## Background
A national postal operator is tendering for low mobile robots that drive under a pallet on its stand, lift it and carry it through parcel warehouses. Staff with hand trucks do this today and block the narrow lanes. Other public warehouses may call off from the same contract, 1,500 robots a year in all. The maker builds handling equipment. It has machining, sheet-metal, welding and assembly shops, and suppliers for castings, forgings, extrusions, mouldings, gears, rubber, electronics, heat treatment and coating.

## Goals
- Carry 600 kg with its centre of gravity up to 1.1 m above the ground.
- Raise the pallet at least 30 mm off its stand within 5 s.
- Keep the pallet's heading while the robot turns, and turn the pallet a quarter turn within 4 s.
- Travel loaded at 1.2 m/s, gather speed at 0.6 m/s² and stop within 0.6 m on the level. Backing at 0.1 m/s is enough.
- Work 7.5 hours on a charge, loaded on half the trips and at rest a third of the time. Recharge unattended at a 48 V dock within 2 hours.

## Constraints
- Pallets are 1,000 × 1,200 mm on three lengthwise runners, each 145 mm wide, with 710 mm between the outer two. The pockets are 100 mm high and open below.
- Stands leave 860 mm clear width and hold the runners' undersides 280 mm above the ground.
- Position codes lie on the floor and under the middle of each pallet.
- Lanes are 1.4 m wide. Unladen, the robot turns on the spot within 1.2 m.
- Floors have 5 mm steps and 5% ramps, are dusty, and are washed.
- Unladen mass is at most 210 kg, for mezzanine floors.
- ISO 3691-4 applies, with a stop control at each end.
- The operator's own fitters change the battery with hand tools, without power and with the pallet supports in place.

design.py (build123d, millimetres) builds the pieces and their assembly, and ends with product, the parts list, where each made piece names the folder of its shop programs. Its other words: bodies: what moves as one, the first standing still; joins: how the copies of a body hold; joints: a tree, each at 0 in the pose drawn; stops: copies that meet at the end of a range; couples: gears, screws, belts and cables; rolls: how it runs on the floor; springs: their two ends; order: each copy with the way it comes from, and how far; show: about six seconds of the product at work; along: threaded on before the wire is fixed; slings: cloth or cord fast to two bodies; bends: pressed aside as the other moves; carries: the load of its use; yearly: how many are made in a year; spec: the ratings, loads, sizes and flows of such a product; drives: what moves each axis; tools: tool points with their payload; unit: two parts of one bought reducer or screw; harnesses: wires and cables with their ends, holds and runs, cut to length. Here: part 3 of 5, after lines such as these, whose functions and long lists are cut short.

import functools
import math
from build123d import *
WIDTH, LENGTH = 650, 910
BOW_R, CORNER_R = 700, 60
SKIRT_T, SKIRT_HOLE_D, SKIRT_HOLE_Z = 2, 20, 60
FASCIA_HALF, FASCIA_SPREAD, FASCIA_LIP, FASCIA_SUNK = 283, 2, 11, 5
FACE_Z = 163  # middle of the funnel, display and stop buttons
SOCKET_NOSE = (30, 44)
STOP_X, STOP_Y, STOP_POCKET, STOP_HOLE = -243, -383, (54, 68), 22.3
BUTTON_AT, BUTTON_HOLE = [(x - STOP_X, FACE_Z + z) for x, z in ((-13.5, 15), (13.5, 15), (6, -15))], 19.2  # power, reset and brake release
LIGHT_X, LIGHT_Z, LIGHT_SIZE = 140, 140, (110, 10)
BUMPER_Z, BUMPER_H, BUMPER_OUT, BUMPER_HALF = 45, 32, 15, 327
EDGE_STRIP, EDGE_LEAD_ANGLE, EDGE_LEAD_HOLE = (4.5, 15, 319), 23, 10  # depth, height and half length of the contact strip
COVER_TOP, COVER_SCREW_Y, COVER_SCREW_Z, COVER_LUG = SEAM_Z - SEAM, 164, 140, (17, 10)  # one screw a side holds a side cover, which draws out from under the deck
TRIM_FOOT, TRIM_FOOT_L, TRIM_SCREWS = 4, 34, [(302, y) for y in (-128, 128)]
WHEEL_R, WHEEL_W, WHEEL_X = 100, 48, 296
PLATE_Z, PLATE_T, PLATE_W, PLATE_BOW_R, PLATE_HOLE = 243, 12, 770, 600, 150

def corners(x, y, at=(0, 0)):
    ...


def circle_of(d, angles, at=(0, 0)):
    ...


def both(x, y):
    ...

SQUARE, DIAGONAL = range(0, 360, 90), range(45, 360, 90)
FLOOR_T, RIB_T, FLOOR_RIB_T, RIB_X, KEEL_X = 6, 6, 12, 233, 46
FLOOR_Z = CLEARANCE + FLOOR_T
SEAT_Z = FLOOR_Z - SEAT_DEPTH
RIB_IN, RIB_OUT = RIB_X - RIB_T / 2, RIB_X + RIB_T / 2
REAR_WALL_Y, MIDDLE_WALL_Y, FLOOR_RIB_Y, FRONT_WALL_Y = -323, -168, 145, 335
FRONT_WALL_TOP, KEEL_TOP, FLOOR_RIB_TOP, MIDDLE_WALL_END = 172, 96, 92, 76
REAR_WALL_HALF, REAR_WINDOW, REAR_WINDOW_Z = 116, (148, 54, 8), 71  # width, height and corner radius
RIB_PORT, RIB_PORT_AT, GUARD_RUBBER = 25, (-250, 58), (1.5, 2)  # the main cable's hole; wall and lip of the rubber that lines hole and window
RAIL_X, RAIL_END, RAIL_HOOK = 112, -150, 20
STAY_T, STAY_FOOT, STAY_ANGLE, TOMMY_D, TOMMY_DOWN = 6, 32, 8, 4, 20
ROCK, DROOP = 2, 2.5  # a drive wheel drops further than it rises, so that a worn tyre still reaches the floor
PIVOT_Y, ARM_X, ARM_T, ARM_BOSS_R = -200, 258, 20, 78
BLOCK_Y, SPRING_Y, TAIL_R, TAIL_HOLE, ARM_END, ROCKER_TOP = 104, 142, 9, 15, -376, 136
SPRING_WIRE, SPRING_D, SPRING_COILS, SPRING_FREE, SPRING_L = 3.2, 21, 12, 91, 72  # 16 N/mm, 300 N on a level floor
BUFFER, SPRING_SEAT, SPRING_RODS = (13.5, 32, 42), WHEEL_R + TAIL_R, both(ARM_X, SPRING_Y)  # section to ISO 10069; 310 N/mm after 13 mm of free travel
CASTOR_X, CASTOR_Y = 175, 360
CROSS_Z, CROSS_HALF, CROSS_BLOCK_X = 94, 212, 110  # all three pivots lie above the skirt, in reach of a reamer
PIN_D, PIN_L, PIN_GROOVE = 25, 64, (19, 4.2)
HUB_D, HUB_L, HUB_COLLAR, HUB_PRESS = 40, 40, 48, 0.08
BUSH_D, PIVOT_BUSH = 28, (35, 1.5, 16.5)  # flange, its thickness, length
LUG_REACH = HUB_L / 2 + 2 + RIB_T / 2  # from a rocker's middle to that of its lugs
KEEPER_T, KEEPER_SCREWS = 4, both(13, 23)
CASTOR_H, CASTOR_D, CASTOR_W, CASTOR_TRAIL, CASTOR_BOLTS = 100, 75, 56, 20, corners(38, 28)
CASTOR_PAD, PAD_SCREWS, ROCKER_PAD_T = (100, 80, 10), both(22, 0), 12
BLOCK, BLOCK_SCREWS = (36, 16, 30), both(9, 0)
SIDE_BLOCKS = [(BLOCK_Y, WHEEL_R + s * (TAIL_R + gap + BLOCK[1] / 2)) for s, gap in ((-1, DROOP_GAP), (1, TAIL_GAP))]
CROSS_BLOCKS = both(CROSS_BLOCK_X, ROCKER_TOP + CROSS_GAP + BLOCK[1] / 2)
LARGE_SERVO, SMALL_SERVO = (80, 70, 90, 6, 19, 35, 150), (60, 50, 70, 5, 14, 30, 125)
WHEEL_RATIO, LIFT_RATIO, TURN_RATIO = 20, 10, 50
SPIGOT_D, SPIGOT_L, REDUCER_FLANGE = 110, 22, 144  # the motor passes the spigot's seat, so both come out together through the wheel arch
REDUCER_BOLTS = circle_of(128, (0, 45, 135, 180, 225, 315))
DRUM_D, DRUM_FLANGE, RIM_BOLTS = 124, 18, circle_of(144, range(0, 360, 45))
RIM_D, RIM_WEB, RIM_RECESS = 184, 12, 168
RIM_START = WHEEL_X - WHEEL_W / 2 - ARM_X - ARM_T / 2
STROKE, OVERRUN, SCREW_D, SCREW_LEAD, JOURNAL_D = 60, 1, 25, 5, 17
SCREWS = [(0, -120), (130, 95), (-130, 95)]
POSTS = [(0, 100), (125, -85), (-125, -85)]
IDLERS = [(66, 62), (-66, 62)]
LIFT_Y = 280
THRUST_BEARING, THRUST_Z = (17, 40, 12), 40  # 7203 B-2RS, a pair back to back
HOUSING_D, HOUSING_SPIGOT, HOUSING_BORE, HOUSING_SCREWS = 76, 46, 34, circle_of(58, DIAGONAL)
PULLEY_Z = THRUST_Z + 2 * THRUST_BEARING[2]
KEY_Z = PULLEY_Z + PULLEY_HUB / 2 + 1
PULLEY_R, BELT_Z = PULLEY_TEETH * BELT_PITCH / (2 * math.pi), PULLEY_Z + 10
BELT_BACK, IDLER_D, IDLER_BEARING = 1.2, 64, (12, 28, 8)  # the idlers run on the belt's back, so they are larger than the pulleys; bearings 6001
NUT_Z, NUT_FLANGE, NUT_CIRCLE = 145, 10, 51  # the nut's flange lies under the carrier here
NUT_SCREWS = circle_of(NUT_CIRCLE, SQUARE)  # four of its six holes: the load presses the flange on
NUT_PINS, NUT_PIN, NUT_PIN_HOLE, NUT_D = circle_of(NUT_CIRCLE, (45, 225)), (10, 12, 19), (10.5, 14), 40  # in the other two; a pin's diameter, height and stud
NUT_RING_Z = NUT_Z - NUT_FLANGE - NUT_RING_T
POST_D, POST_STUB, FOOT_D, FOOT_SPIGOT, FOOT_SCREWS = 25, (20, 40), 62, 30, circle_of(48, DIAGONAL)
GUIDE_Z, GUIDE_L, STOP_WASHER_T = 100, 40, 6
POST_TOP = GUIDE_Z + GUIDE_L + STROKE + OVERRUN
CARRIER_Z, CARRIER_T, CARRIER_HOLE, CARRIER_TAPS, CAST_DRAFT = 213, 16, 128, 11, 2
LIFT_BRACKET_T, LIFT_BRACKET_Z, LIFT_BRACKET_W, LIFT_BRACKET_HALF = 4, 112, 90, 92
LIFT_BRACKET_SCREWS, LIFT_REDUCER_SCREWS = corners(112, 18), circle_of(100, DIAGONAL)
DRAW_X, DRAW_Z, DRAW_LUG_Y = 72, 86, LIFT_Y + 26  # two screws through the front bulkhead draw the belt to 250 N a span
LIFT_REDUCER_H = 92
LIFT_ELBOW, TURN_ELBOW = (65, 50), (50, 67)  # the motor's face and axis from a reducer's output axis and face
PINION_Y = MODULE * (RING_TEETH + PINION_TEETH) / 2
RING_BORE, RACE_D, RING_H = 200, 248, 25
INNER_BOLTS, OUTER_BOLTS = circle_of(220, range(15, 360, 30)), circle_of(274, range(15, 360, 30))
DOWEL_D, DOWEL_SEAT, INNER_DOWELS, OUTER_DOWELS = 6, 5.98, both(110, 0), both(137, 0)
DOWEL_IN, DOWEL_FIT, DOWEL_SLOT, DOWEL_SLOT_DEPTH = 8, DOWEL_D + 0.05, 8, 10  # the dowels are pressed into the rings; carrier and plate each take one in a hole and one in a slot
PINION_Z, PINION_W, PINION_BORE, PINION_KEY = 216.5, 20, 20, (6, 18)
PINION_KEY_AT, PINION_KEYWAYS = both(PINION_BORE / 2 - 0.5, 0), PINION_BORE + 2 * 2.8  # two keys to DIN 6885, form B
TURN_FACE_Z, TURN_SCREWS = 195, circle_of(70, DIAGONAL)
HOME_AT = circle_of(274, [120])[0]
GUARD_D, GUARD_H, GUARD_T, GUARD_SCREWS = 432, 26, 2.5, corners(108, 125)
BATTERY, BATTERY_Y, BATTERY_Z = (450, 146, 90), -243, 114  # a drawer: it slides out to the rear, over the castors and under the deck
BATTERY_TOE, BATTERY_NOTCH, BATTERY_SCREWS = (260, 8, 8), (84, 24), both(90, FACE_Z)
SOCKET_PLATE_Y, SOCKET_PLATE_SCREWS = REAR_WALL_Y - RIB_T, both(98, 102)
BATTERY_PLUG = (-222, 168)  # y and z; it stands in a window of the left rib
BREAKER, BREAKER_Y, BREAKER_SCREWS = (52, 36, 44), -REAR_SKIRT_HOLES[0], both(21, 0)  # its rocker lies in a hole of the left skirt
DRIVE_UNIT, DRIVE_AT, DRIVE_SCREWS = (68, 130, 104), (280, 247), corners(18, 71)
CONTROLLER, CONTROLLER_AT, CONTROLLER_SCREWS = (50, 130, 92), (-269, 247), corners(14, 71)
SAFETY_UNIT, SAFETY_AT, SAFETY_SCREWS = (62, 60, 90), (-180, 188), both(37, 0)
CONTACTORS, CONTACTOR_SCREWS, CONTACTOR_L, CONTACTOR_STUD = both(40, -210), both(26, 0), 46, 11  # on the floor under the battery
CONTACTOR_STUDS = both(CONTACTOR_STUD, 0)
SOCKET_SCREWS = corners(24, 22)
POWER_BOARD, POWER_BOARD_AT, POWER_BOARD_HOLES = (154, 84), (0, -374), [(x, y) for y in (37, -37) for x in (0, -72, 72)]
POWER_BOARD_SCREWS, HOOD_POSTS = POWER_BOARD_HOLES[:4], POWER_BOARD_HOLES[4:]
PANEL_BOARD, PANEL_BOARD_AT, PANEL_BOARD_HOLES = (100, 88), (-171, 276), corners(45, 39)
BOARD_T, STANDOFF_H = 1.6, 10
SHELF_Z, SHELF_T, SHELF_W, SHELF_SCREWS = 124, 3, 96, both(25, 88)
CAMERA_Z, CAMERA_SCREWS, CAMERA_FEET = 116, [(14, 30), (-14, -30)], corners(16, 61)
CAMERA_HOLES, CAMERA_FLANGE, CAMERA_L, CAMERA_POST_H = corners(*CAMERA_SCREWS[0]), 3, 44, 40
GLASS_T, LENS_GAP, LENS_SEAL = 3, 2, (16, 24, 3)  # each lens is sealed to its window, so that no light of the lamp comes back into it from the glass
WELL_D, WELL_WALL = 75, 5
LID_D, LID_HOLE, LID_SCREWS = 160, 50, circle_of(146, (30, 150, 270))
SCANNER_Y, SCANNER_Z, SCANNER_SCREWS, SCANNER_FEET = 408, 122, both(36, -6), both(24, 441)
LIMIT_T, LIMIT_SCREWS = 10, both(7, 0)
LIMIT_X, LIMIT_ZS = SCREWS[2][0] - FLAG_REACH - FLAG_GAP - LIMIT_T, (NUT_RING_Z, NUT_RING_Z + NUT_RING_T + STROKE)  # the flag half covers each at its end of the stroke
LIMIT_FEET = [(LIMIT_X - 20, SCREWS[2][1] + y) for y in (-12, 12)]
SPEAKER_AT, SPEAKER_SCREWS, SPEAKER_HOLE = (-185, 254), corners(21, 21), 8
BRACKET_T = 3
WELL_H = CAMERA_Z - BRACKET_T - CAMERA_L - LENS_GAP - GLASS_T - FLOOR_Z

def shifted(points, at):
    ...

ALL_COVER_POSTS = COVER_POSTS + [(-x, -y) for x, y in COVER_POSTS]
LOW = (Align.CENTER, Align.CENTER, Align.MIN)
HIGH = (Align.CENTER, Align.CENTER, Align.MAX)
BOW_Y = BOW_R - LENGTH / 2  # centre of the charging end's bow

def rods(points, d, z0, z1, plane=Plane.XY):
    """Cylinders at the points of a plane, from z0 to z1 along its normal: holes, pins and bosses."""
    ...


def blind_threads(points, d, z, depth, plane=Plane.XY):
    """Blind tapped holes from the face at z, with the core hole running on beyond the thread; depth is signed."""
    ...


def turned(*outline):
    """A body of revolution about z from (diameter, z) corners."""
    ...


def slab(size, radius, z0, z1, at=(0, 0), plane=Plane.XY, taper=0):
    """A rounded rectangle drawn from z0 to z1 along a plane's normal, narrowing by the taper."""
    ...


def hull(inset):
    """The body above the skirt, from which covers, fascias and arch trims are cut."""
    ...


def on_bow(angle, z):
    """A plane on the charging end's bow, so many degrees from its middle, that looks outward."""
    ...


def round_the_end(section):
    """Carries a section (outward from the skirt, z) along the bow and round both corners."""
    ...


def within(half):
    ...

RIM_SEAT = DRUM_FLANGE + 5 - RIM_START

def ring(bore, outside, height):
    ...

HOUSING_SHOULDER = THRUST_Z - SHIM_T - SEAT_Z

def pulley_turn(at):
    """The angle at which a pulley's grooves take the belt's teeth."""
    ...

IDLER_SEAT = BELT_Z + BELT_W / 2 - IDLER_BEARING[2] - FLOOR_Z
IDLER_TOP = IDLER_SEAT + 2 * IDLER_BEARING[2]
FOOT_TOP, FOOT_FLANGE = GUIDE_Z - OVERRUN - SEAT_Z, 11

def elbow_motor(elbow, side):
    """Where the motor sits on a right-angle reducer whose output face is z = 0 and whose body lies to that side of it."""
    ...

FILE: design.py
# ---------------------------------------------------------------- bought electrics

# Sockets in the lids of the cased units: plug, x, y
DRIVE_SOCKETS = {"supply": ("SB50 2", 0, -51), "right": ("MR60 3", -14, -26), "right_io": ("Micro-Fit 2x3", 12, -26), "lift": ("MR60 3", -14, -6), "lift_io": ("Micro-Fit 2x3", 12, -6),
                 "turn": ("MR30 3", -14, 14), "turn_io": ("Micro-Fit 2x5", 12, 14), "left": ("MR60 3", -14, 34), "left_io": ("Micro-Fit 2x3", 12, 34),
                 "safety": ("Micro-Fit 2x5", -14, 54), "logic": ("Micro-Fit 2x2", 12, 54)}
CONTROLLER_SOCKETS = {"supply": ("Micro-Fit 2x4", 10, -34), "display": ("JST GH 4", 10, -14), "up": ("JST GH 6", -10, -52), "down": ("JST GH 6", -10, -34), "trunk": ("Micro-Fit 2x4", 0, 25)}
SAFETY_SOCKETS = {"supply": ("Micro-Fit 2x4", -16, -18), "rear": ("Micro-Fit 2x3", 12, -18), "trunk": ("Micro-Fit 2x7", -14, 18), "drive": ("Micro-Fit 2x5", 17, 18)}
BATTERY_POWER, BATTERY_DATA = {"power": ("SB50 2", 0, 0)}, {"data": ("JST XH 4", -30, 10)}
BATTERY_END = Plane((-BATTERY[0] / 2, BATTERY_PLUG[0] - BATTERY_Y, BATTERY_PLUG[1] - BATTERY_Z), x_dir=(0, 0, 1), z_dir=(-1, 0, 0))
BATTERY_BACK, BATTERY_NOTCH_FACE = Plane.XZ.offset(BATTERY[1] / 2), Plane.XZ.offset(BATTERY[1] / 2 - BATTERY_NOTCH[1])
BATTERY_BOSSES, BATTERY_BOSS_L = shifted(BATTERY_SCREWS, (0, -BATTERY_Z)), BATTERY_Y - BATTERY[1] / 2 - SOCKET_PLATE_Y - RIB_T / 2
BREAKER_POLES = 14
BREAKER_TERMINALS = {"line": Plane((-16, BREAKER[1] / 2, -26), x_dir=(0, 0, -1), z_dir=(0, 1, 0)), "load": Plane((0, -2, -BREAKER[2]), x_dir=(1, 0, 0), z_dir=(0, 0, -1))}


def socket_mouth(plug):
    """Width, height and depth of the socket for a plug."""
    family, pins = plug.rsplit(" ", 1)
    row = int(pins.split("x")[-1])
    return {"SB50": (36, 16.5, 15.5), "MR60": (19.5, 8.5, 8.5), "MR30": (12.2, 6, 6.5), "Micro-Fit": (3 * row + 1.4, 7.4, 6.5),
            "JST XH": (2.5 * row + 2.8, 6.2, 5.5), "JST GH": (1.25 * row + 1.8, 4.7, 3.5)}[family]


def with_sockets(case, sockets, face):
    with BuildPart() as unit:
        add(case)
        for plug, x, y in sockets.values():
            w, h, depth = socket_mouth(plug)
            add(slab((w, h), 0, -depth, 1, at=(x, y), plane=face), mode=Mode.SUBTRACT)
            if plug == "SB50 2":
                add([slab((2, h), 0, -depth, 0, at=(x, y), plane=face), *rods(shifted(both(9, 0), (x, y)), 5, -depth, -2, face)])
    return unit.part


def cased_unit(size, flange, screws, hole, sockets, flange_t=4):
    """A case on a mounting flange, with its sockets in the lid."""
    with BuildPart() as case:
        add([slab(size[:2], 4, 0, size[2]), slab(flange, 4, 0, flange_t)])
        add(rods(screws, hole, 0, flange_t), mode=Mode.SUBTRACT)
    return with_sockets(case.part, sockets, Plane.XY.offset(size[2]))


def make_battery():
    """13 x 8 upright 21700 cells. The charging socket stands in the notch of its back, between two bosses and two handles."""
    with BuildPart() as case:
        add([slab(BATTERY[:2], 4, 0, BATTERY[2]), slab(BATTERY_TOE[:2], 0, 0, BATTERY_TOE[2], at=(0, (BATTERY[1] + BATTERY_TOE[1]) / 2))])
        add(rods(BATTERY_BOSSES, 16, 0, BATTERY_BOSS_L, BATTERY_BACK))
        for x, z in both(135, BATTERY[2] / 2):
            add([*rods([(x, z - 32), (x, z + 32)], 8, 0, 24, BATTERY_BACK), slab((10, 76), 4, 24, 30, at=(x, z), plane=BATTERY_BACK)])
        add(slab((BATTERY_NOTCH[0], 2 * BATTERY_NOTCH[1]), 4, 0, BATTERY[2], at=(0, -BATTERY[1] / 2)), mode=Mode.SUBTRACT)
        add(blind_threads(BATTERY_BOSSES, 6, BATTERY_BOSS_L, -12, BATTERY_BACK), mode=Mode.SUBTRACT)
    return with_sockets(with_sockets(case.part, BATTERY_POWER, BATTERY_END), BATTERY_DATA, BATTERY_NOTCH_FACE)


def make_drive_unit():
    with BuildPart() as unit:
        add(cased_unit(DRIVE_UNIT, (DRIVE_UNIT[0] - 16, DRIVE_UNIT[1] + 24), DRIVE_SCREWS, 4.5, DRIVE_SOCKETS))
        add([slab((14, 4), 0, 0, DRIVE_UNIT[2], at=(DRIVE_UNIT[0] / 2, y)) for y in range(-56, 57, 8)], mode=Mode.SUBTRACT)  # its fins stand behind the skirt's holes
    return unit.part


def make_main_switch():
    """Its face lies on z = 0; its shrouded terminals open upward for the battery, and backward for the load."""
    length, height, depth = BREAKER
    with BuildPart() as switch:
        add([slab((length, height), 2, 0, -depth), slab((14, 11), 2, 0, SKIRT_T)])
        mouths = [slab((6, 6), 0, 0, -12, at=at, plane=face) for face in BREAKER_TERMINALS.values() for at in both(BREAKER_POLES / 2, 0)]
        add(mouths + blind_threads(BREAKER_SCREWS, 3, 0, -6), mode=Mode.SUBTRACT)
    return switch.part


def edge_rubber(opening):
    """A rubber channel round an opening of a 6 mm plate; opening(grow, z0, z1) is that opening, so much larger all round."""
    wall, lip = GUARD_RUBBER
    with BuildPart() as rubber:
        add([opening(0, -RIB_T / 2, RIB_T / 2), *[opening(lip, side * RIB_T / 2, side * (RIB_T / 2 + wall)) for side in (-1, 1)]])
        add(opening(-wall, -RIB_T, RIB_T), mode=Mode.SUBTRACT)
    return rubber.part


def make_grommet():
    return edge_rubber(lambda grow, z0, z1: rods([(0, 0)], RIB_PORT + 2 * grow, z0, z1)[0])


def make_window_grommet():
    width, height, radius = REAR_WINDOW
    return edge_rubber(lambda grow, z0, z1: slab((width + 2 * grow, height + 2 * grow), radius + grow, z0, z1))


def make_controller():
    with BuildPart() as unit:
        add(cased_unit(CONTROLLER, (CONTROLLER[0] - 6, CONTROLLER[1] + 24), CONTROLLER_SCREWS, 4.5, CONTROLLER_SOCKETS))
        add(rods(AERIALS, 6.35, -CONTROLLER[0] / 2, -CONTROLLER[0] / 2 - 7, Plane.YZ))
    return unit.part


AERIALS = [(-48, 70), (16, 70)]  # SMA sockets in the controller's side


def make_aerial():
    with BuildPart() as aerial:
        add(rods([(0, 0)], 10, 0, -18, Plane.YZ))
        add(Pos(-15, 0) * turned((0, -6), (11, -6), (11, 20), (8, 78), (5, 82), (0, 82)))
        add(rods([(0, 0)], 6.35, 0, -8, Plane.YZ), mode=Mode.SUBTRACT)
    return aerial.part


def make_safety_controller():
    return cased_unit(SAFETY_UNIT, (SAFETY_UNIT[0] + 24, 24), SAFETY_SCREWS, 4.5, SAFETY_SOCKETS)


def make_contactor():
    with BuildPart() as contactor:
        add([slab((64, 16), 6, 0, 4), turned((0, 0), (40, 0), (40, CONTACTOR_L - 2), (36, CONTACTOR_L), (0, CONTACTOR_L))])
        add([*rods(CONTACTOR_STUDS, 5, CONTACTOR_L, CONTACTOR_L + 10), slab((2, 32), 0, CONTACTOR_L, CONTACTOR_L + 12)])
        add(rods(CONTACTOR_SCREWS, 4.5, 0, 4), mode=Mode.SUBTRACT)
    return contactor.part


SOCKET_FACE, PIN_REACH, SIGNAL_WELL = 20, 12, (6, 10)
POWER_PINS = [(0, -11, SOCKET_FACE + 3), (0, 11, SOCKET_FACE)]  # minus, below, meets the charger first and leaves it last
SIGNAL_PINS = [(x, 0, SOCKET_FACE - PIN_REACH - 2) for x in (-8, 0, 8)]  # each ends 2 deep in a well of its own, and meets last


def make_charging_socket():
    with BuildPart() as socket:
        add([slab((60, 56), 5, 0, -4), slab(SOCKET_NOSE, 5, 0, SOCKET_FACE), slab((36, 34), 3, -4, -24)])
        add(rods(SOCKET_SCREWS, 4.5, 0, -4), mode=Mode.SUBTRACT)
        add(rods([at[:2] for at in SIGNAL_PINS], SIGNAL_WELL[0], SOCKET_FACE, SOCKET_FACE - SIGNAL_WELL[1]), mode=Mode.SUBTRACT)
        for pin, points in ((make_power_pin(), POWER_PINS), (make_signal_pin(), SIGNAL_PINS)):
            add([Pos(*at) * pin for at in points], mode=Mode.SUBTRACT)
    return socket.part


def charging_pin(d):
    """Its collar is moulded into the socket."""
    return turned((0, -12), (d + 2, -12), (d + 2, -8), (d, -8), (d, PIN_REACH - d / 4), (d / 2, PIN_REACH), (0, PIN_REACH))


def make_power_pin():
    return charging_pin(9)


def make_signal_pin():
    return charging_pin(3)


def make_camera():
    with BuildPart() as camera:
        add([slab((50, 48), 5, 0, 30), slab((42, 72), 5, 0, CAMERA_FLANGE)])
        add(turned((0, 30), (46, 30), (46, 36), (30, 36), (30, 32), (22, 32), (22, CAMERA_L), (16, CAMERA_L), (14, CAMERA_L - 2), (0, CAMERA_L - 2)))  # ring lamp and lens
        add(rods(CAMERA_HOLES, 3.4, 0, CAMERA_FLANGE), mode=Mode.SUBTRACT)
    return camera.part


def make_lens_seal():
    return ring(*LENS_SEAL)


def make_lower_window():
    return turned((0, 0), (WELL_D, 0), (WELL_D, GLASS_T), (0, GLASS_T))


def make_upper_window():
    return turned((0, 0), (LID_HOLE + 10, 0), (LID_HOLE + 10, GLASS_T), (0, GLASS_T))


def make_scanner():
    with BuildPart() as scanner:
        add([slab((60, 60), 6, 0, 42), slab((84, 18), 4, 0, 3, at=(0, SCANNER_SCREWS[0][1])), turned((0, 42), (46, 42), (54, 70), (54, 76), (50, 78), (0, 78))])
        add(rods(SCANNER_SCREWS, 3.4, 0, 3), mode=Mode.SUBTRACT)
    return scanner.part


def make_limit_sensor():
    with BuildPart() as sensor:
        add(slab((34, 18), 2, 0, LIMIT_T))
        with Locations(*[(x, y, LIMIT_T) for x, y in LIMIT_SCREWS]):
            CounterBoreHole(1.7, 3.1, 5)
    return sensor.part

def make_home_sensor():
    return turned((0, 0), (7, 0), (8, -0.5), (8, -30), (6, -34), (0, -34))


def hexagon(flats, z0, z1, bore):
    with BuildPart() as nut:
        with BuildSketch(Plane.XY.offset(z0)):
            RegularPolygon(flats / 2, 6, major_radius=False)
            Circle(bore / 2, mode=Mode.SUBTRACT)
        extrude(amount=z1 - z0)
    return nut.part


def make_standoff(height=STANDOFF_H):
    with BuildPart() as standoff:
        add([hexagon(5.5, 0, height, 3), *rods([(0, 0)], 3, -6, height - 7)])
    return standoff.part


def make_thumb_screw():
    return turned((0, -8), (2.4, -8), (3, -7.7), (3, 0), (6, 0), (6, 5), (12, 5), (12, 7.5), (0, 7.5))


def make_speaker():
    with BuildPart() as speaker:
        add([slab((52, 52), 5, 0, 2), turned((0, 0), (48, 0), (48, 4), (30, 18), (40, 18), (40, 32), (0, 32))])
        add([turned((0, 0), (44, 0), (16, 12), (0, 9)), *rods(SPEAKER_SCREWS, 3.4, 0, 2)], mode=Mode.SUBTRACT)
    return speaker.part


def make_display():
    with BuildPart() as display:
        add([slab((108, 64), 2, 0, -5), slab((96, 52), 2, -5, -14)])
        *mouth, depth = socket_mouth("JST GH 4")
        add(slab(mouth, 0, -14, depth - 14), mode=Mode.SUBTRACT)
    return display.part


LIGHT_ANGLE = math.degrees(math.asin(LIGHT_X / (BOW_R - FASCIA_SUNK - 3)))


def make_light_strip():
    with BuildPart() as strip:
        add(slab(LIGHT_SIZE, 4, 430, 460, at=(0, LIGHT_Z), plane=Plane.XZ))
        add(hull(1), mode=Mode.INTERSECT)
        add(hull(FASCIA_SUNK), mode=Mode.SUBTRACT)
        add(rods([(0, 0)], 7.4, -5, -13, on_bow(0, LIGHT_Z)))
        add(slab((5.6, 3.1), 0, -10, -13, plane=on_bow(0, LIGHT_Z)), mode=Mode.SUBTRACT)  # JST SH socket
    return strip.part


def make_contact_strip():
    with BuildSketch() as section:
        with Locations((0, BUMPER_Z)):
            Rectangle(*EDGE_STRIP[:2], align=(Align.MIN, Align.CENTER))
    with BuildPart() as strip:
        add(round_the_end(section.sketch))
        add(within(EDGE_STRIP[2]), mode=Mode.INTERSECT)
        add(rods([(0, 0)], 7, 1, -6, on_bow(-EDGE_LEAD_ANGLE, BUMPER_Z)))
    return strip.part


def make_stop_body():
    """A 22 mm stop button (IEC 60947-5-1, hole 22.3), whose collar seats on z = 0."""
    with BuildPart() as body:
        Cylinder(29.5 / 2, 11, align=LOW)
        fillet(body.edges().group_by(Axis.Z)[-1], 1.2)
        Cylinder(11, 13, align=HIGH)
        add(rods([(0, 0)], 18.34, 5, 11), mode=Mode.SUBTRACT)
    return body.part


def make_stop_disc():
    return ring(22.3, 45, 1)


def make_stop_head():
    with BuildPart() as head:
        add(rods([(0, 0)], 30, 20, 39))
        fillet(head.edges().group_by(Axis.Z)[-1], 9.5)
        fillet(head.edges().group_by(Axis.Z)[0], 1.5)
        add(rods([(0, 0)], 18.04, 10.2, 30))
        with BuildSketch(Plane.XY.offset(39)):  # arrows that show the way to turn
            for angle in (0, 120, 240):
                SlotArc(CenterArc((0, 0), 5.7, angle, 60), 1.05)
                with Locations(Location((*circle_of(11.4, [angle])[0], 0), (0, 0, angle + 30))):
                    RegularPolygon(2.1, 3)
        extrude(amount=-0.7, mode=Mode.SUBTRACT)
    return head.part


def make_stop_nut():
    with BuildPart() as nut:
        add(rods([(0, 0)], 29, -2, -8))
        add(rods(circle_of(29, range(0, 360, 30)), 2.9, -2, -8) + rods([(0, 0)], 22, -2, -8), mode=Mode.SUBTRACT)
    return nut.part


def make_stop_contacts():
    with BuildPart() as contacts:
        add([slab((29.5, 29.5), 2, -13, -19), *[slab((9.7, 38), 0, -19, -47, at=at) for at in both(5, 0)]])
        add([slab((4.5, 12), 0, -36.75, -41.25, at=at) for at in corners(5, 19)] + rods(corners(5, 14), 6.5, -44, -47), mode=Mode.SUBTRACT)
        add(rods(corners(5, 14), 5.5, -43.6, -46))
        add([slab((5.5, 1), 0, -45.2, -46.8, at=at) for at in corners(5, 14)], mode=Mode.SUBTRACT)
    return contacts.part


def make_button_body():
    tabs = [(-4.75, 0), (0, 0), (4.75, 0)]
    with BuildPart() as body:
        add(turned((0, -30), (17, -30), (17, -16), (19, -16), (19, 0), (22, 0), (22, 1.2), (20.4, 2), (14.7, 2), (14.7, -3.1), (0, -3.1)))
        add([slab((0.5, 2.8), 0, -30, -37, at=at) for at in tabs])
        add(rods([(0, -35)], 1.2, -6, 6, Plane.YZ), mode=Mode.SUBTRACT)
    return body.part


def make_button_cap():
    with BuildPart() as cap:
        add(rods([(0, 0)], 14.5, -0.5, 2.3))
        fillet(cap.edges().sort_by(Axis.Z)[-1], 0.25)
    return cap.part


def make_button_nut():
    return hexagon(22, -5, -2, 19.08)


def make_tie_mount():
    with BuildPart() as mount:
        add([slab((19, 19), 2, 0, 1.5), slab((8, 11), 1, 1.5, 5.5)])
        add(slab((10, 6), 0, 1.5, 4), mode=Mode.SUBTRACT)
    return mount.part


# ---------------------------------------------------------------- standard parts

def make_pivot_bush():
    flange, thick, length = PIVOT_BUSH
    return turned((PIN_D, thick), (flange, thick), (flange, 0), (BUSH_D, 0), (BUSH_D, thick - length), (PIN_D, thick - length))


def make_guide_bush():
    return ring(POST_D, BUSH_D, GUIDE_L)


def make_end_washer():
    return ring(6.4, 28, 2)


def make_clamp_washer():
    return ring(6.4, 12, 1.6)


def make_idler_washer():
    return ring(6.4, 17, 3)


def make_beam_washer():
    return ring(10.5, 20, 2)


def make_dowel():
    return turned((0, 0), (DOWEL_D - 1.2, 0), (DOWEL_D, 0.6), (DOWEL_D, 15.4), (DOWEL_D - 1.2, 16), (0, 16))


def make_stud_nut():
    with BuildPart() as nut:
        add([hexagon(8, 0, 4.7, 5), turned((5, 4.7), (7.5, 4.7), (6.4, 6.2), (5, 6.2))])
    return nut.part


def make_sensor_nut():
    return hexagon(13, 0, 4, 8)


def make_hex_screw(d, length, flats, head):
    with BuildPart() as screw:
        with BuildSketch():
            RegularPolygon(flats / 2, 6, major_radius=False)
        extrude(amount=head)
        add(turned((0, -length), (0.8 * d, -length), (d, 0.1 * d - length), (d, 0), (0, 0)))
    return screw.part


def make_screw(standard, d, length):
    if standard == "ISO4762":
        head = {3: 5.5, 4: 7, 5: 8.5, 6: 10, 8: 13, 10: 16}[d]
        outline, top = [(d, 0), (head, 0), (head, 0.9 * d), (head - 0.2 * d, d)], d
    elif standard == "ISO7380":
        head, top = {3: 5.7, 4: 7.6, 5: 9.5, 6: 10.5, 8: 14}[d], 0.55 * d
        outline = [(d, 0), (head, 0), (head, 0.15 * top), (0.9 * head, 0.4 * top), (0.45 * head, top)]
    else:
        outline, top = [(d, -0.62 * d), (2.24 * d, 0)], 0
    with BuildPart() as screw:
        add(turned((0, -length), (0.8 * d, -length), (d, 0.1 * d - length), *outline, (0, top)))
        with BuildSketch(Plane.XY.offset(top)):
            RegularPolygon((0.4 if standard == "ISO4762" else 0.31) * d, 6, major_radius=False)
        extrude(amount=-0.4 * d, mode=Mode.SUBTRACT)
    return screw.part


# ---------------------------------------------------------------- where each copy lies, in the order of assembly

PLACES, BODIES, FASTENERS, JOINS, ORDER, JOINTS = {}, {"chassis": []}, {}, [], [], []
UP, DOWN, AHEAD, BACK, RIGHT, LEFT = (0, 0, 1), (0, 0, -1), (0, 1, 0), (0, -1, 0), (1, 0, 0), (-1, 0, 0)
SIDES, ENDS = {"right": 1, "left": -1}, {"rear": Rot(0, 0, 0), "front": Rot(0, 0, 180)}
FLOOR, SEAT, FLIP = Pos(0, 0, FLOOR_Z), Pos(0, 0, SEAT_Z), Rot(180, 0, 0)
CAP, BUTTON, SUNK = "ISO4762", "ISO7380", "ISO10642"


def spot(frame, x=0, y=0, z=0):
    return [round(v, 3) for v in (frame * Pos(x, y, z)).position]


def way(frame, x=0, y=0, z=1):
    return [round(v, 5) for v in (frame * Pos(x, y, z)).position - frame.position]


def outward(side, x, y, z):
    """A frame that looks out of that side, with its y upward."""
    return Location(Plane((side * x, y, z), x_dir=(0, side, 0), z_dir=(side, 0, 0)))


def rearward(x, y, z):
    return Pos(x, y, z) * Location(Plane.XZ)


def forward(x, y, z):
    return Pos(x, y, z) * Rot(0, 0, 180) * Location(Plane.XZ)


def copy(piece, body, place):
    PLACES.setdefault(piece, []).append(place)
    BODIES.setdefault(body, []).append(name := f"{piece}-{len(PLACES[piece])}")
    return name


def put(steps, names, comes_from=UP, travel=200, **more):
    steps.append({"put": names, **(more or {"from": list(comes_from), "travel": travel})})
    return names[0]


def fit(steps, piece, body, place, comes_from=UP, travel=200):
    return put(steps, [copy(piece, body, place)], comes_from, travel)


def screw_in(steps, standard, d, length, body, frame, points=((0, 0),), travel=5, **more):
    piece = f"{ {CAP: 'Cap', BUTTON: 'Button', SUNK: 'Countersunk'}[standard]} screw M{d}x{length}"
    FASTENERS[piece] = standard, d, length
    return put(steps, [copy(piece, body, frame * Pos(x, y)) for x, y in points], way(frame), length + travel, **more)


def group(name, comes_from=UP, travel=200, **more):
    """The steps of a sub-assembly that is built aside and then goes in as one."""
    ORDER.append({"group": name, "steps": (steps := [])})
    put(ORDER, ["@" + name], comes_from, travel, **more)
    return steps


def hinge(name, on, frame, **more):
    JOINTS.append({"name": name, "type": "hinge", "on": on, "moves": name, "at": spot(frame), "axis": way(frame), **more})


def fit_hub(steps, body, frame, arm):
    hub = fit(steps, "Pivot hub", body, frame, way(frame, z=-1), 40)
    JOINS.append([hub, arm, "press"])
    for end in (frame, frame * FLIP):
        JOINS.append([fit(steps, "Pivot bush", body, end * Pos(0, 0, HUB_L / 2), way(end), 25), hub, "press"])


def fit_pin(frame):
    """The frame lies on the wall's inner face and looks into the wall; the keeper lies below the pin."""
    fit(ORDER, "Pivot pin", "chassis", frame, way(frame, z=-1), PIN_L)
    keeper = frame * FLIP
    put(ORDER, [copy("Keeper plate", "chassis", keeper)], path=[way(keeper, 0, 8, 0), way(keeper, z=20), [0, 0, 150]])
    screw_in(ORDER, CAP, 6, 10, "chassis", keeper * Pos(0, 0, KEEPER_T), KEEPER_SCREWS)


def fit_motor(steps, kind, size, body, rotor, frame):
    MOTORS[rotor] = [copy(f"{kind} servo case", body, frame), copy(f"{kind} servo rotor", rotor, frame)]
    MOTOR_PLACES[rotor] = frame
    put(steps, MOTORS[rotor], path=[way(frame, z=-58), [0, 0, 200] if kind == "Large" else [0, 0, -100]])
    screw_in(steps, CAP, size[3], 16, body, frame * FLIP * Pos(0, 0, 8), circle_of(size[2], DIAGONAL), size[6])
    hinge(rotor, body, frame)


def fit_castor(name, rocker, at):
    frame = Pos(*at)
    axle = frame * outward(1, 0, CASTOR_TRAIL, CASTOR_D / 2)
    put(ORDER, [copy("Castor plate", rocker, frame), copy("Castor fork", f"{name} swivel", frame), copy("Castor wheels", f"{name} castor", axle)], DOWN, 100)
    screw_in(ORDER, BUTTON, 8, 16, rocker, Pos(*at, CASTOR_H - 6) * FLIP, CASTOR_BOLTS)
    hinge(f"{name} swivel", rocker, frame * Pos(0, 0, CASTOR_H - 12))
    hinge(f"{name} castor", f"{name} swivel", axle)


def fit_unit(piece, frame, d, length, screws, flange=4, standard=CAP):
    name = fit(ORDER, piece, "chassis", frame, way(frame), 200 if way(frame)[2] > 0.5 else 40)
    screw_in(ORDER, standard, d, length, "chassis", frame * Pos(0, 0, flange), screws)
    return name


def fit_board(piece, frame, holes, screws):
    put(ORDER, [copy("Standoff", "chassis", frame * Pos(x, y)) for x, y in holes], UP, 20)
    fit_unit(piece, frame * Pos(0, 0, STANDOFF_H), 3, 6, screws, BOARD_T, BUTTON)


def stick(steps, name, on, body, at, normal, along):
    """A tie mount for a loom."""
    frame = Location(Plane(at, x_dir=Vector(along).cross(Vector(normal)), z_dir=normal))
    TIE_MOUNTS[name] = fit(steps, "Tie mount", body, frame, normal, 15), frame
    JOINS.append([TIE_MOUNTS[name][0], on, "glue"])


MOTORS, MOTOR_PLACES, TIE_MOUNTS, COUPLES, SPRINGS = {}, {}, {}, [], []
ROCKING = {"range": [-ROCK, ROCK], "holds_by": "load"}  # an uneven floor moves the rockers
SIDE_ROCKING = {**ROCKING, "range": [-DROOP, ROCK]}

# The chassis is MIG-welded in a jig, located by its tabs
fit(ORDER, "Base plate", "chassis", FLOOR)
WALLS = [fit(ORDER, piece, "chassis", rearward(0, y, 0)) for piece, y in (("Rear bulkhead", REAR_WALL_Y), ("Middle bulkhead", MIDDLE_WALL_Y), ("Floor rib", FLOOR_RIB_Y), ("Front bulkhead", FRONT_WALL_Y))]
KEELS = [fit(ORDER, "Keel", "chassis", outward(1, side * KEEL_X, 0, 0)) for side in SIDES.values()]
RIBS = [fit(ORDER, "Side rib", "chassis", outward(1, side * RIB_X, 0, 0)) for side in SIDES.values()]
RAILS = [fit(ORDER, "Battery rail", "chassis", outward(1, side * RAIL_X, 0, 0)) for side in SIDES.values()]
LUGS = [fit(ORDER, "Side lug", "chassis", outward(1, side * (ARM_X + LUG_REACH), PIVOT_Y, 0)) for side in SIDES.values()]
LUGS.append(fit(ORDER, "Front lug", "chassis", forward(0, CASTOR_Y + LUG_REACH, 0)))
SKIRTS = {end: fit(ORDER, f"{end.title()} skirt", "chassis", frame, way(frame, 0, -1, 0), 320) for end, frame in ENDS.items()}
STAYS = [fit(ORDER, "Cover stay", "chassis", frame * Location(on_bow(angle, 0)) * Rot(0, 90, 0)) for frame in ENDS.values() for angle in (-STAY_ANGLE, STAY_ANGLE)]
STAYS += [fit(ORDER, "Cover lug", "chassis", (rearward if x > 0 else forward)(x, y, 0)) for x, y in corners(WIDTH / 2, COVER_SCREW_Y)]
JOINS += [[plate, "Base plate-1", "weld"] for plate in WALLS + KEELS + RIBS + LUGS + STAYS + list(SKIRTS.values())]
JOINS += [[wall, rib, "weld"] for wall in WALLS[1:] for rib in RIBS] + [[keel, wall, "weld"] for keel in KEELS for wall in WALLS[1:3]]
JOINS += [[rail, wall, "weld"] for rail in RAILS for wall in WALLS[:2]]

# Side rockers with their drive units
for name, side in SIDES.items():
    rocker, wheel, rotor = f"{name} rocker", f"{name} wheel", f"{name} wheel rotor"
    pivot, axle = outward(side, ARM_X, PIVOT_Y, WHEEL_R), outward(side, ARM_X + ARM_T / 2, 0, WHEEL_R)
    motor, (lower, upper) = axle * Pos(0, 0, -SPIGOT_L), [outward(side, RIB_OUT, y, z) for y, z in SIDE_BLOCKS]
    hinge(rocker, "chassis", outward(1, side * ARM_X, PIVOT_Y, WHEEL_R), **SIDE_ROCKING)
    hinge(wheel, rocker, outward(1, side * WHEEL_X, 0, WHEEL_R))
    fit_unit("Limit block", lower, 6, 30, BLOCK_SCREWS, BLOCK[2] - 8)
    steps = group(rocker, path=[[0, -14, 0], [0, 0, 200]])
    arm = fit(steps, "Rocker arm", rocker, outward(1, side * ARM_X, PIVOT_Y, WHEEL_R))
    JOINS.append([fit(steps, "Rocker pad", rocker, Pos(side * CASTOR_X, -CASTOR_Y, CASTOR_H) * Rot(0, 0, 90 - 90 * side), DOWN, 20), arm, "weld"])
    fit_hub(steps, rocker, pivot, arm)
    fit_pin(outward(side, RIB_IN, PIVOT_Y, WHEEL_R))
    steps = group(f"{name} drive", path=[way(axle, z=60), [0, 0, -4], way(axle, z=180)])
    put(steps, reducer := [copy("Hub reducer housing", rocker, axle), copy("Hub reducer drum", wheel, axle), copy("Hub reducer input", rotor, motor)])
    fit_motor(steps, "Large", LARGE_SERVO, rocker, rotor, motor)
    for s in (-1, 1):  # they come down beside the motor and pass the rib's window
        screw_in(ORDER, CAP, 8, 30, rocker, axle * FLIP * Pos(0, 0, ARM_T), [p for p in REDUCER_BOLTS if s * p[0] > 0], path=[way(axle, z=-52), way(axle, 20 * s, 0, 0), [0, 0, 200]])
    ORDER.append({"put": [copy("Limit block", "chassis", upper)], "path": [[0, 30, 0], [0, 0, 100]]})
    screw_in(ORDER, CAP, 6, 30, "chassis", upper * Pos(0, 0, BLOCK[2] - 8), BLOCK_SCREWS)
    rod, seat = FLOOR * Pos(side * ARM_X, SPRING_Y), Pos(side * ARM_X, SPRING_Y, SPRING_SEAT)
    JOINS.append([fit(ORDER, "Buffer", "chassis", rod, AHEAD, 60), "Base plate-1", "glue"])
    fit(ORDER, "Spring rod", "chassis", rod)
    SPRINGS.append({"copy": fit(ORDER, "Traction spring", "chassis", seat), "from": [rocker, spot(seat)], "to": ["chassis", spot(seat, z=SPRING_L)]})
    fit_unit("End washer", seat * Pos(0, 0, SPRING_L), 5, 12, [(0, 0)], 2, BUTTON)  # fitted with the tail on its lower stop, where the spring is all but free
    steps = group(wheel, way(axle), 80)
    rim = fit(steps, "Wheel rim", wheel, axle * Pos(0, 0, RIM_START))
    JOINS.append([put(steps, [copy("Tyre", wheel, axle * Pos(0, 0, RIM_START))], in_place="poured"), rim, "overmould"])  # bonded to the bare, primed seat
    screw_in(ORDER, CAP, 8, 20, wheel, axle * Pos(0, 0, RIM_START + RIM_SEAT + RIM_WEB), RIM_BOLTS)
    COUPLES.append({"follows": rotor, "drive": wheel, "ratio": -side * WHEEL_RATIO, "between": [reducer[2], reducer[1]], "unit": True})
    fit_castor(f"rear {name}", rocker, (side * CASTOR_X, -CASTOR_Y))

# Cross rocker
pivot, FRONT_FACE = forward(0, CASTOR_Y, CROSS_Z), forward(0, FRONT_WALL_Y + RIB_T / 2, 0)
hinge("cross rocker", "chassis", pivot, **ROCKING)
steps = group("cross rocker")
fit_hub(steps, "cross rocker", pivot, fit(steps, "Cross beam", "cross rocker", pivot))
fit_pin(forward(0, FRONT_WALL_Y - RIB_T / 2, CROSS_Z))
for name, side in SIDES.items():
    fit(ORDER, "Castor pad", "cross rocker", Pos(side * CASTOR_X, CASTOR_Y, CASTOR_H), AHEAD, 140)
    screw_in(ORDER, CAP, 8, 35, "cross rocker", Pos(side * CASTOR_X, CASTOR_Y, ROCKER_TOP), PAD_SCREWS)
    fit_castor(f"front {name}", "cross rocker", (side * CASTOR_X, CASTOR_Y))
for at in CROSS_BLOCKS:
    fit_unit("Limit block", FRONT_FACE * Pos(*at), 6, 30, BLOCK_SCREWS, BLOCK[2] - 8)

# Ball screws, guide posts and idlers
for k, at in enumerate(SCREWS, 1):
    body, frame = f"screw {k}", Pos(*at) * Rot(0, 0, pulley_turn(at))
    fit(ORDER, "Bearing housing", "chassis", SEAT * Pos(*at))
    fit(ORDER, "Bearing shim", "chassis", SEAT * Pos(*at, HOUSING_SHOULDER))
    for z in (THRUST_Z, THRUST_Z + THRUST_BEARING[2]):
        put(ORDER, [copy("Thrust bearing outer ring", "chassis", Pos(*at, z)), copy("Thrust bearing inner ring", body, Pos(*at, z))])
    fit_unit("Bearing cap", Pos(*at, PULLEY_Z), 6, 40, HOUSING_SCREWS, FLOOR_T, SUNK)
    steps = group(body)
    put(steps, [copy("Ball screw", body, frame), copy("Ball nut", "lift", Pos(*at, NUT_Z) * Rot(0, 0, 45))])
    fit(steps, "Flange ring", "lift", Pos(*at, NUT_RING_Z) * Rot(0, 0, 180 * (at[0] < 0)), DOWN, 110)
    put(steps, [copy("Locating pin", "lift", Pos(*p, NUT_Z)) for p in shifted(NUT_PINS, at)], UP, 30)
    fit(steps, "Key", body, frame * Pos(JOURNAL_D / 2, 0, KEY_Z), way(frame, 1, 0, 0), 20)
    fit(steps, "Pulley", body, frame * Pos(0, 0, PULLEY_Z), DOWN, 70)
    fit(ORDER, "Lock nut", body, frame * Pos(0, 0, THRUST_Z), DOWN, 20)
    hinge(body, "chassis", Pos(*at, THRUST_Z + THRUST_BEARING[2]))
for at in POSTS:
    steps = group(f"post {POSTS.index(at) + 1}")
    foot = fit(steps, "Post foot", "chassis", SEAT * Pos(*at))
    JOINS.append([fit(steps, "Guide post", "chassis", Pos(*at, GUIDE_Z - OVERRUN), UP, 50), foot, "press"])
    screw_in(ORDER, CAP, 6, 16, "chassis", SEAT * Pos(*at, FOOT_FLANGE), FOOT_SCREWS)
for k, at in enumerate(IDLERS, 1):
    body, seat = f"idler {k}", FLOOR * Pos(*at, IDLER_SEAT)
    fit(ORDER, "Idler post", "chassis", FLOOR * Pos(*at))
    steps = group(body)
    roller = fit(steps, "Idler roller", body, FLOOR * Pos(*at, IDLER_TOP) * FLIP)  # its shoulder rests on the bearings
    for z in (IDLER_BEARING[2], 0):
        JOINS.append([put(steps, [copy("Idler bearing outer ring", body, seat * Pos(0, 0, z)), copy("Idler bearing inner ring", "chassis", seat * Pos(0, 0, z))], DOWN, 30), roller, "press"])
    fit(ORDER, "Idler washer", "chassis", FLOOR * Pos(*at, IDLER_TOP))
    screw_in(ORDER, CAP, 6, 65, "chassis", FLOOR * Pos(*at, IDLER_TOP + 3))
    hinge(body, "chassis", seat)

# Lift drive and belt
top, frame = Pos(0, LIFT_Y, LIFT_BRACKET_Z), Pos(0, LIFT_Y) * Rot(0, 0, pulley_turn((0, LIFT_Y)))
LIFT_MOTOR = top * elbow_motor(LIFT_ELBOW, 1) * Rot(0, 0, 90)
steps = group("lift drive")
fit(steps, "Lift bracket", "chassis", FLOOR * Pos(0, LIFT_Y))
JOINS += [[fit(steps, "Draw lug", "chassis", facing(x, DRAW_LUG_Y, DRAW_Z), AHEAD, 30), "Lift bracket-1", "weld"] for facing, x in ((rearward, DRAW_X), (forward, -DRAW_X))]
put(steps, [copy("Lift reducer housing", "chassis", top), copy("Lift reducer output", "drive pulley", frame * Pos(0, 0, LIFT_BRACKET_Z)), copy("Lift reducer input", "lift rotor", LIFT_MOTOR)], UP, 60)
screw_in(steps, CAP, 6, 16, "chassis", top * FLIP * Pos(0, 0, LIFT_BRACKET_T), LIFT_REDUCER_SCREWS)
fit(steps, "Key", "drive pulley", frame * Pos(JOURNAL_D / 2, 0, KEY_Z), way(frame, 1, 0, 0), 20)
fit(steps, "Pulley", "drive pulley", frame * Pos(0, 0, PULLEY_Z), DOWN, 70)
fit(steps, "End washer", "drive pulley", frame * Pos(0, 0, PULLEY_Z) * FLIP, DOWN, 40)
screw_in(steps, CAP, 6, 16, "drive pulley", frame * Pos(0, 0, PULLEY_Z - 2) * FLIP)
hinge("drive pulley", "chassis", top)
put(ORDER, [copy("Belt", "chassis", Pos(0, 0, BELT_Z))], in_place="threaded")  # laid slack over the screws, with the drive slid inward
stick(ORDER, "lift", "Base plate-1", "chassis", (160, LIFT_Y - 45, FLOOR_Z), UP, (1, -0.3, 0))
stick(ORDER, "lift up", RIBS[0], "chassis", (RIB_IN, 200, 112), LEFT, UP)

# Lower camera and limit sensors
LOWER_CAMERA, UPPER_CAMERA = Pos(0, 0, CAMERA_Z - BRACKET_T) * FLIP, Pos(0, 0, CARRIER_Z - CAMERA_POST_H - CAMERA_FLANGE)
JOINS.append([fit(ORDER, "Camera well", "chassis", FLOOR), "Base plate-1", "glue"])
JOINS.append([fit(ORDER, "Lower window", "chassis", FLOOR * Pos(0, 0, WELL_H)), "Camera well-1", "glue"])
steps = group("lower camera")
fit(steps, "Camera bracket", "chassis", FLOOR * Rot(0, 0, 90))
fit(steps, "Camera", "chassis", LOWER_CAMERA, DOWN, 130)
screw_in(steps, BUTTON, 3, 6, "chassis", LOWER_CAMERA * Pos(0, 0, CAMERA_FLANGE), CAMERA_SCREWS)
JOINS.append([fit(steps, "Lens seal", "chassis", LOWER_CAMERA * Pos(0, 0, CAMERA_L), DOWN, 50), "Camera-1", "glue"])
screw_in(ORDER, BUTTON, 5, 8, "chassis", FLOOR * Pos(0, 0, BRACKET_T), CAMERA_FEET)
stick(ORDER, "keel", KEELS[1], "chassis", (-KEEL_X - RIB_T / 2, -90, KEEL_TOP - 11), LEFT, BACK)
steps = group("limit sensors")
fit(steps, "Sensor bracket", "chassis", FLOOR * Pos(LIMIT_X, SCREWS[2][1]))
for z in LIMIT_ZS:
    fit(steps, "Limit sensor", "chassis", frame := outward(1, LIMIT_X, SCREWS[2][1], z), way(frame), 20)
    screw_in(steps, CAP, 3, 8, "chassis", frame * Pos(0, 0, 5), LIMIT_SCREWS)
screw_in(ORDER, BUTTON, 5, 8, "chassis", FLOOR * Pos(0, 0, BRACKET_T), LIMIT_FEET)

# Carrier with the turning drive
CARRIER, face = Pos(0, 0, CARRIER_Z), Pos(0, PINION_Y, TURN_FACE_Z)
TURN_MOTOR = face * elbow_motor(TURN_ELBOW, -1)
JOINTS.append({"name": "lift", "type": "slide", "on": "chassis", "moves": "lift", "at": [*POSTS[0], GUIDE_Z], "axis": UP, "range": [-OVERRUN, STROKE + OVERRUN]})  # from stop to stop; it works from 0 to the stroke
steps = group("carrier")
fit(steps, "Lift carrier", "lift", CARRIER)
JOINS += [[fit(steps, "Guide bush", "lift", Pos(*at, GUIDE_Z), DOWN, 50), "Lift carrier-1", "press"] for at in POSTS]
put(steps, [copy("Turn reducer housing", "lift", face), copy("Turn reducer output", "pinion", face), copy("Turn reducer input", "turn rotor", TURN_MOTOR)], DOWN, 100)
screw_in(steps, CAP, 5, 25, "lift", CARRIER * Pos(0, PINION_Y, -6), TURN_SCREWS)
fit_motor(steps, "Small", SMALL_SERVO, "lift", "turn rotor", TURN_MOTOR)
fit(steps, "Home sensor", "lift", CARRIER * Pos(*HOME_AT, 4), DOWN, 40)
fit(steps, "Sensor nut", "lift", CARRIER * Pos(*HOME_AT, -CARRIER_T - 3), DOWN, 30)
stick(steps, "turn", "Turn reducer housing-1", "lift", spot(face, 12, 31, -TURN_ELBOW[1]), AHEAD, LEFT)
stick(steps, "home", "Turn reducer housing-1", "lift", spot(face, -31, 0, 15 - TURN_ELBOW[1]), LEFT, AHEAD)
stick(steps, "camera", "Lift carrier-1", "lift", (-88, -12, CARRIER_Z - CARRIER_T), DOWN, (-1, -0.4, 0))

# Levelling: the carrier rests on the three post feet, with the nuts run down and their pins in its holes. Each ball screw is turned by its
# hexagon until its nut's flange seats, and the flange is screwed up. Only then is the belt drawn tight: half a tooth is 0.07 mm of height
screw_in(ORDER, CAP, 6, 80, "lift", CARRIER * Pos(0, 0, -8), [p for at in SCREWS for p in shifted(NUT_SCREWS, at)])
screw_in(ORDER, CAP, 6, 45, "chassis", FRONT_FACE, both(DRAW_X, DRAW_Z))
for piece, z in (("Clamp washer", LIFT_BRACKET_T), ("Hex screw M6x12", LIFT_BRACKET_T + 1.6)):  # a spanner reaches them under the motor
    put(ORDER, [copy(piece, "chassis", FLOOR * Pos(x, LIFT_Y + y, z)) for x, y in LIFT_BRACKET_SCREWS], UP, 20)
fit_motor(ORDER, "Large", LARGE_SERVO, "chassis", "lift rotor", LIFT_MOTOR)
for name, x, y, slope in (("turn", 112, 10, -0.2), ("left", 169, 33, -0.1)):
    stick(ORDER, f"{name} top", "Lift reducer housing-1", "chassis", spot(top, -32, y, LIFT_REDUCER_H), UP, RIGHT)
    stick(ORDER, f"{name} over", MOTORS["lift rotor"][0], "chassis", spot(top, x, 0, LIFT_ELBOW[1] + LARGE_SERVO[0] / 2), UP, (1, slope, 0))

# Speaker, shelf and panel board
fit_unit("Speaker", FLOOR * Pos(*SPEAKER_AT), 3, 8, SPEAKER_SCREWS, 2)
fit(ORDER, "Panel shelf", "chassis", Pos(-RIB_OUT, PANEL_BOARD_AT[1], SHELF_Z))
screw_in(ORDER, BUTTON, 5, 8, "chassis", outward(-1, RIB_OUT + SHELF_T, PANEL_BOARD_AT[1], 0), SHELF_SCREWS)
fit_board("Panel board", Pos(*PANEL_BOARD_AT, SHELF_Z), PANEL_BOARD_HOLES, PANEL_BOARD_HOLES)

# Upper camera, stops and turntable
steps = group("upper camera")
fit(steps, "Camera lid", "lift", CARRIER)
put(steps, [copy("Camera standoff", "lift", CARRIER * Pos(*at) * FLIP) for at in CAMERA_HOLES], DOWN, 20)
fit(steps, "Camera", "lift", UPPER_CAMERA, DOWN, 60)
screw_in(steps, CAP, 3, 8, "lift", UPPER_CAMERA * FLIP, CAMERA_HOLES)
JOINS.append([fit(steps, "Lens seal", "lift", UPPER_CAMERA * Pos(0, 0, CAMERA_L), UP, 20), "Camera-2", "glue"])
JOINS.append([fit(steps, "Upper window", "lift", CARRIER * Pos(0, 0, BRACKET_T), UP, 20), "Camera lid-1", "glue"])
screw_in(ORDER, BUTTON, 5, 12, "lift", CARRIER * Pos(0, 0, BRACKET_T), LID_SCREWS)
put(ORDER, [copy("Stop washer", "chassis", Pos(*at, POST_TOP)) for at in POSTS], UP, 30)
screw_in(ORDER, BUTTON, 8, 20, "chassis", Pos(0, 0, POST_TOP + STOP_WASHER_T), POSTS)
fit(ORDER, "Gear guard", "lift", CARRIER, UP, 50)
screw_in(ORDER, BUTTON, 5, 10, "lift", CARRIER * Pos(0, 0, GUARD_T), GUARD_SCREWS[1::2])
steps = group("slewing ring", UP, 50)  # each ring takes its dowels on the bench, with the anvil under it, so no force passes the balls
put(steps, [copy("Slewing inner ring", "lift", CARRIER), copy("Slewing outer ring", "turntable", CARRIER)])
JOINS += [[fit(steps, "Dowel", "lift", CARRIER * Pos(*at, DOWEL_IN) * FLIP, DOWN, 20), "Slewing inner ring-1", "press"] for at in INNER_DOWELS]
JOINS += [[fit(steps, "Dowel", "turntable", Pos(*at, PLATE_Z - DOWEL_IN), UP, 20), "Slewing outer ring-1", "press"] for at in OUTER_DOWELS]
screw_in(ORDER, CAP, 8, 25, "lift", CARRIER * Pos(0, 0, RING_H - 9), INNER_BOLTS)
seat = Pos(0, PINION_Y, PINION_Z)
for at, side in zip(PINION_KEY_AT, (LEFT, RIGHT)):
    fit(ORDER, "Pinion key", "pinion", seat * Pos(*at), side, 15)
fit(ORDER, "Pinion", "pinion", seat, UP, 40)
fit(ORDER, "End washer", "pinion", seat * Pos(0, 0, PINION_W), UP, 20)
screw_in(ORDER, BUTTON, 5, 12, "pinion", seat * Pos(0, 0, PINION_W + 2))
hinge("turntable", "lift", CARRIER * Pos(0, 0, 15))
hinge("pinion", "lift", face)

# Electrics
SWITCH, BOARD = outward(-1, WIDTH / 2 - SKIRT_T, BREAKER_Y, SKIRT_HOLE_Z), FLOOR * Pos(*POWER_BOARD_AT)
JOINS.append([fit(ORDER, "Grommet", "chassis", outward(-1, RIB_X, *RIB_PORT_AT), RIGHT, 30), RIBS[1], "snap"])
JOINS.append([fit(ORDER, "Window grommet", "chassis", rearward(0, REAR_WALL_Y, REAR_WINDOW_Z), BACK, 30), WALLS[0], "snap"])
fit_board("Distribution board", BOARD, POWER_BOARD_HOLES, POWER_BOARD_SCREWS)
put(ORDER, [copy("Hood standoff", "chassis", BOARD * Pos(*at, STANDOFF_H + BOARD_T)) for at in HOOD_POSTS], UP, 20)
for at in CONTACTORS:
    fit_unit("Contactor", FLOOR * Pos(*at), 4, 10, CONTACTOR_SCREWS)
put(ORDER, [copy("Main switch", "chassis", SWITCH)], path=[[4, 0, 0], [0, 0, 180]])
screw_in(ORDER, BUTTON, 3, 6, "chassis", SWITCH * Pos(0, 0, SKIRT_T), BREAKER_SCREWS)
fit_unit("Safety controller", FLOOR * Pos(*SAFETY_AT), 4, 10, SAFETY_SCREWS)
fit_unit("Controller", FLOOR * Pos(*CONTROLLER_AT), 4, 10, CONTROLLER_SCREWS)
put(ORDER, [copy("Aerial", "chassis", FLOOR * Pos(*CONTROLLER_AT) * Pos(-CONTROLLER[0] / 2, y, z)) for y, z in AERIALS], (-1, 0, 0), 40)
fit_unit("Drive unit", FLOOR * Pos(*DRIVE_AT), 4, 10, DRIVE_SCREWS)

fit(ORDER, "Scanner bracket", "chassis", FLOOR * Pos(0, SCANNER_Y) * Rot(0, 0, 90))
screw_in(ORDER, BUTTON, 5, 8, "chassis", FLOOR * Pos(0, 0, BRACKET_T), SCANNER_FEET)
fit_unit("Scanner", Pos(0, SCANNER_Y, SCANNER_Z), 3, 6, SCANNER_SCREWS, 3, BUTTON)
for name, side in SIDES.items():  # they hold the looms clear of the middle bulkhead's edge
    stick(ORDER, f"{name} crossing", RIBS[side < 0], "chassis", (side * RIB_IN, MIDDLE_WALL_Y + 8, KEEL_TOP), (-side, 0, 0), (0, 1, 0.5))
for name, x, y, along in (("main", -180, -250, RIGHT), ("return", -50, -262, RIGHT), ("onward", 55, -252, (1, 0.2, 0)), ("drive", 150, -222, RIGHT), ("control", -95, -288, LEFT), ("control onward", -178, -218, (-0.6, 1, 0))):
    stick(ORDER, name, "Base plate-1", "chassis", (x, y, FLOOR_Z), UP, along)
put(ORDER, [copy("Stud nut", "chassis", FLOOR * Pos(*at) * Pos(*stud, CONTACTOR_L + 1)) for at in CONTACTORS for stud in CONTACTOR_STUDS], UP, 15)
put(ORDER, [copy("Gear guard", "lift", CARRIER * Rot(0, 0, 180))], path=[[0, -95, 0], [0, 0, 60]])
screw_in(ORDER, BUTTON, 5, 10, "lift", CARRIER * Pos(0, 0, GUARD_T), GUARD_SCREWS[::2])

# Bumpers, trims and deck
put(ORDER, [copy("Cover post", "chassis", FLOOR * Pos(*at)) for at in ALL_COVER_POSTS], UP, 30)
STOPS = {end: frame * rearward(STOP_X, STOP_Y - 1, FACE_Z) for end, frame in ENDS.items()}
BUTTONS = {name: ENDS["front"] * rearward(x, STOP_Y, z) for name, (x, z) in zip(("power", "reset", "release"), BUTTON_AT)}
LIGHTS = [ENDS["front"] * Pos(0, BOW_Y) * Rot(0, 0, side * LIGHT_ANGLE) * Pos(0, -BOW_Y) for side in (1, -1)]
EDGES = {"rear": ENDS["rear"], "front": Pos(0, 0, 2 * BUMPER_Z) * FLIP}
for end, frame in ENDS.items():
    out = way(frame, 0, -1, 0)
    JOINS.append([fit(ORDER, "Contact strip", "chassis", EDGES[end], way(EDGES[end] * Location(on_bow(-EDGE_LEAD_ANGLE, 0))), 40), SKIRTS[end], "glue"])
    JOINS.append([fit(ORDER, "Bumper", "chassis", frame, out, 140), SKIRTS[end], "glue"])
    fit(ORDER, "Arch trim", "chassis", frame, way(frame, 1, 0, 0), 50)
    screw_in(ORDER, BUTTON, 5, 10, "chassis", frame * FLOOR * Pos(0, 0, TRIM_FOOT), TRIM_SCREWS)
for frame in ENDS.values():
    fit(ORDER, "Deck cover", "chassis", frame, UP, 60)
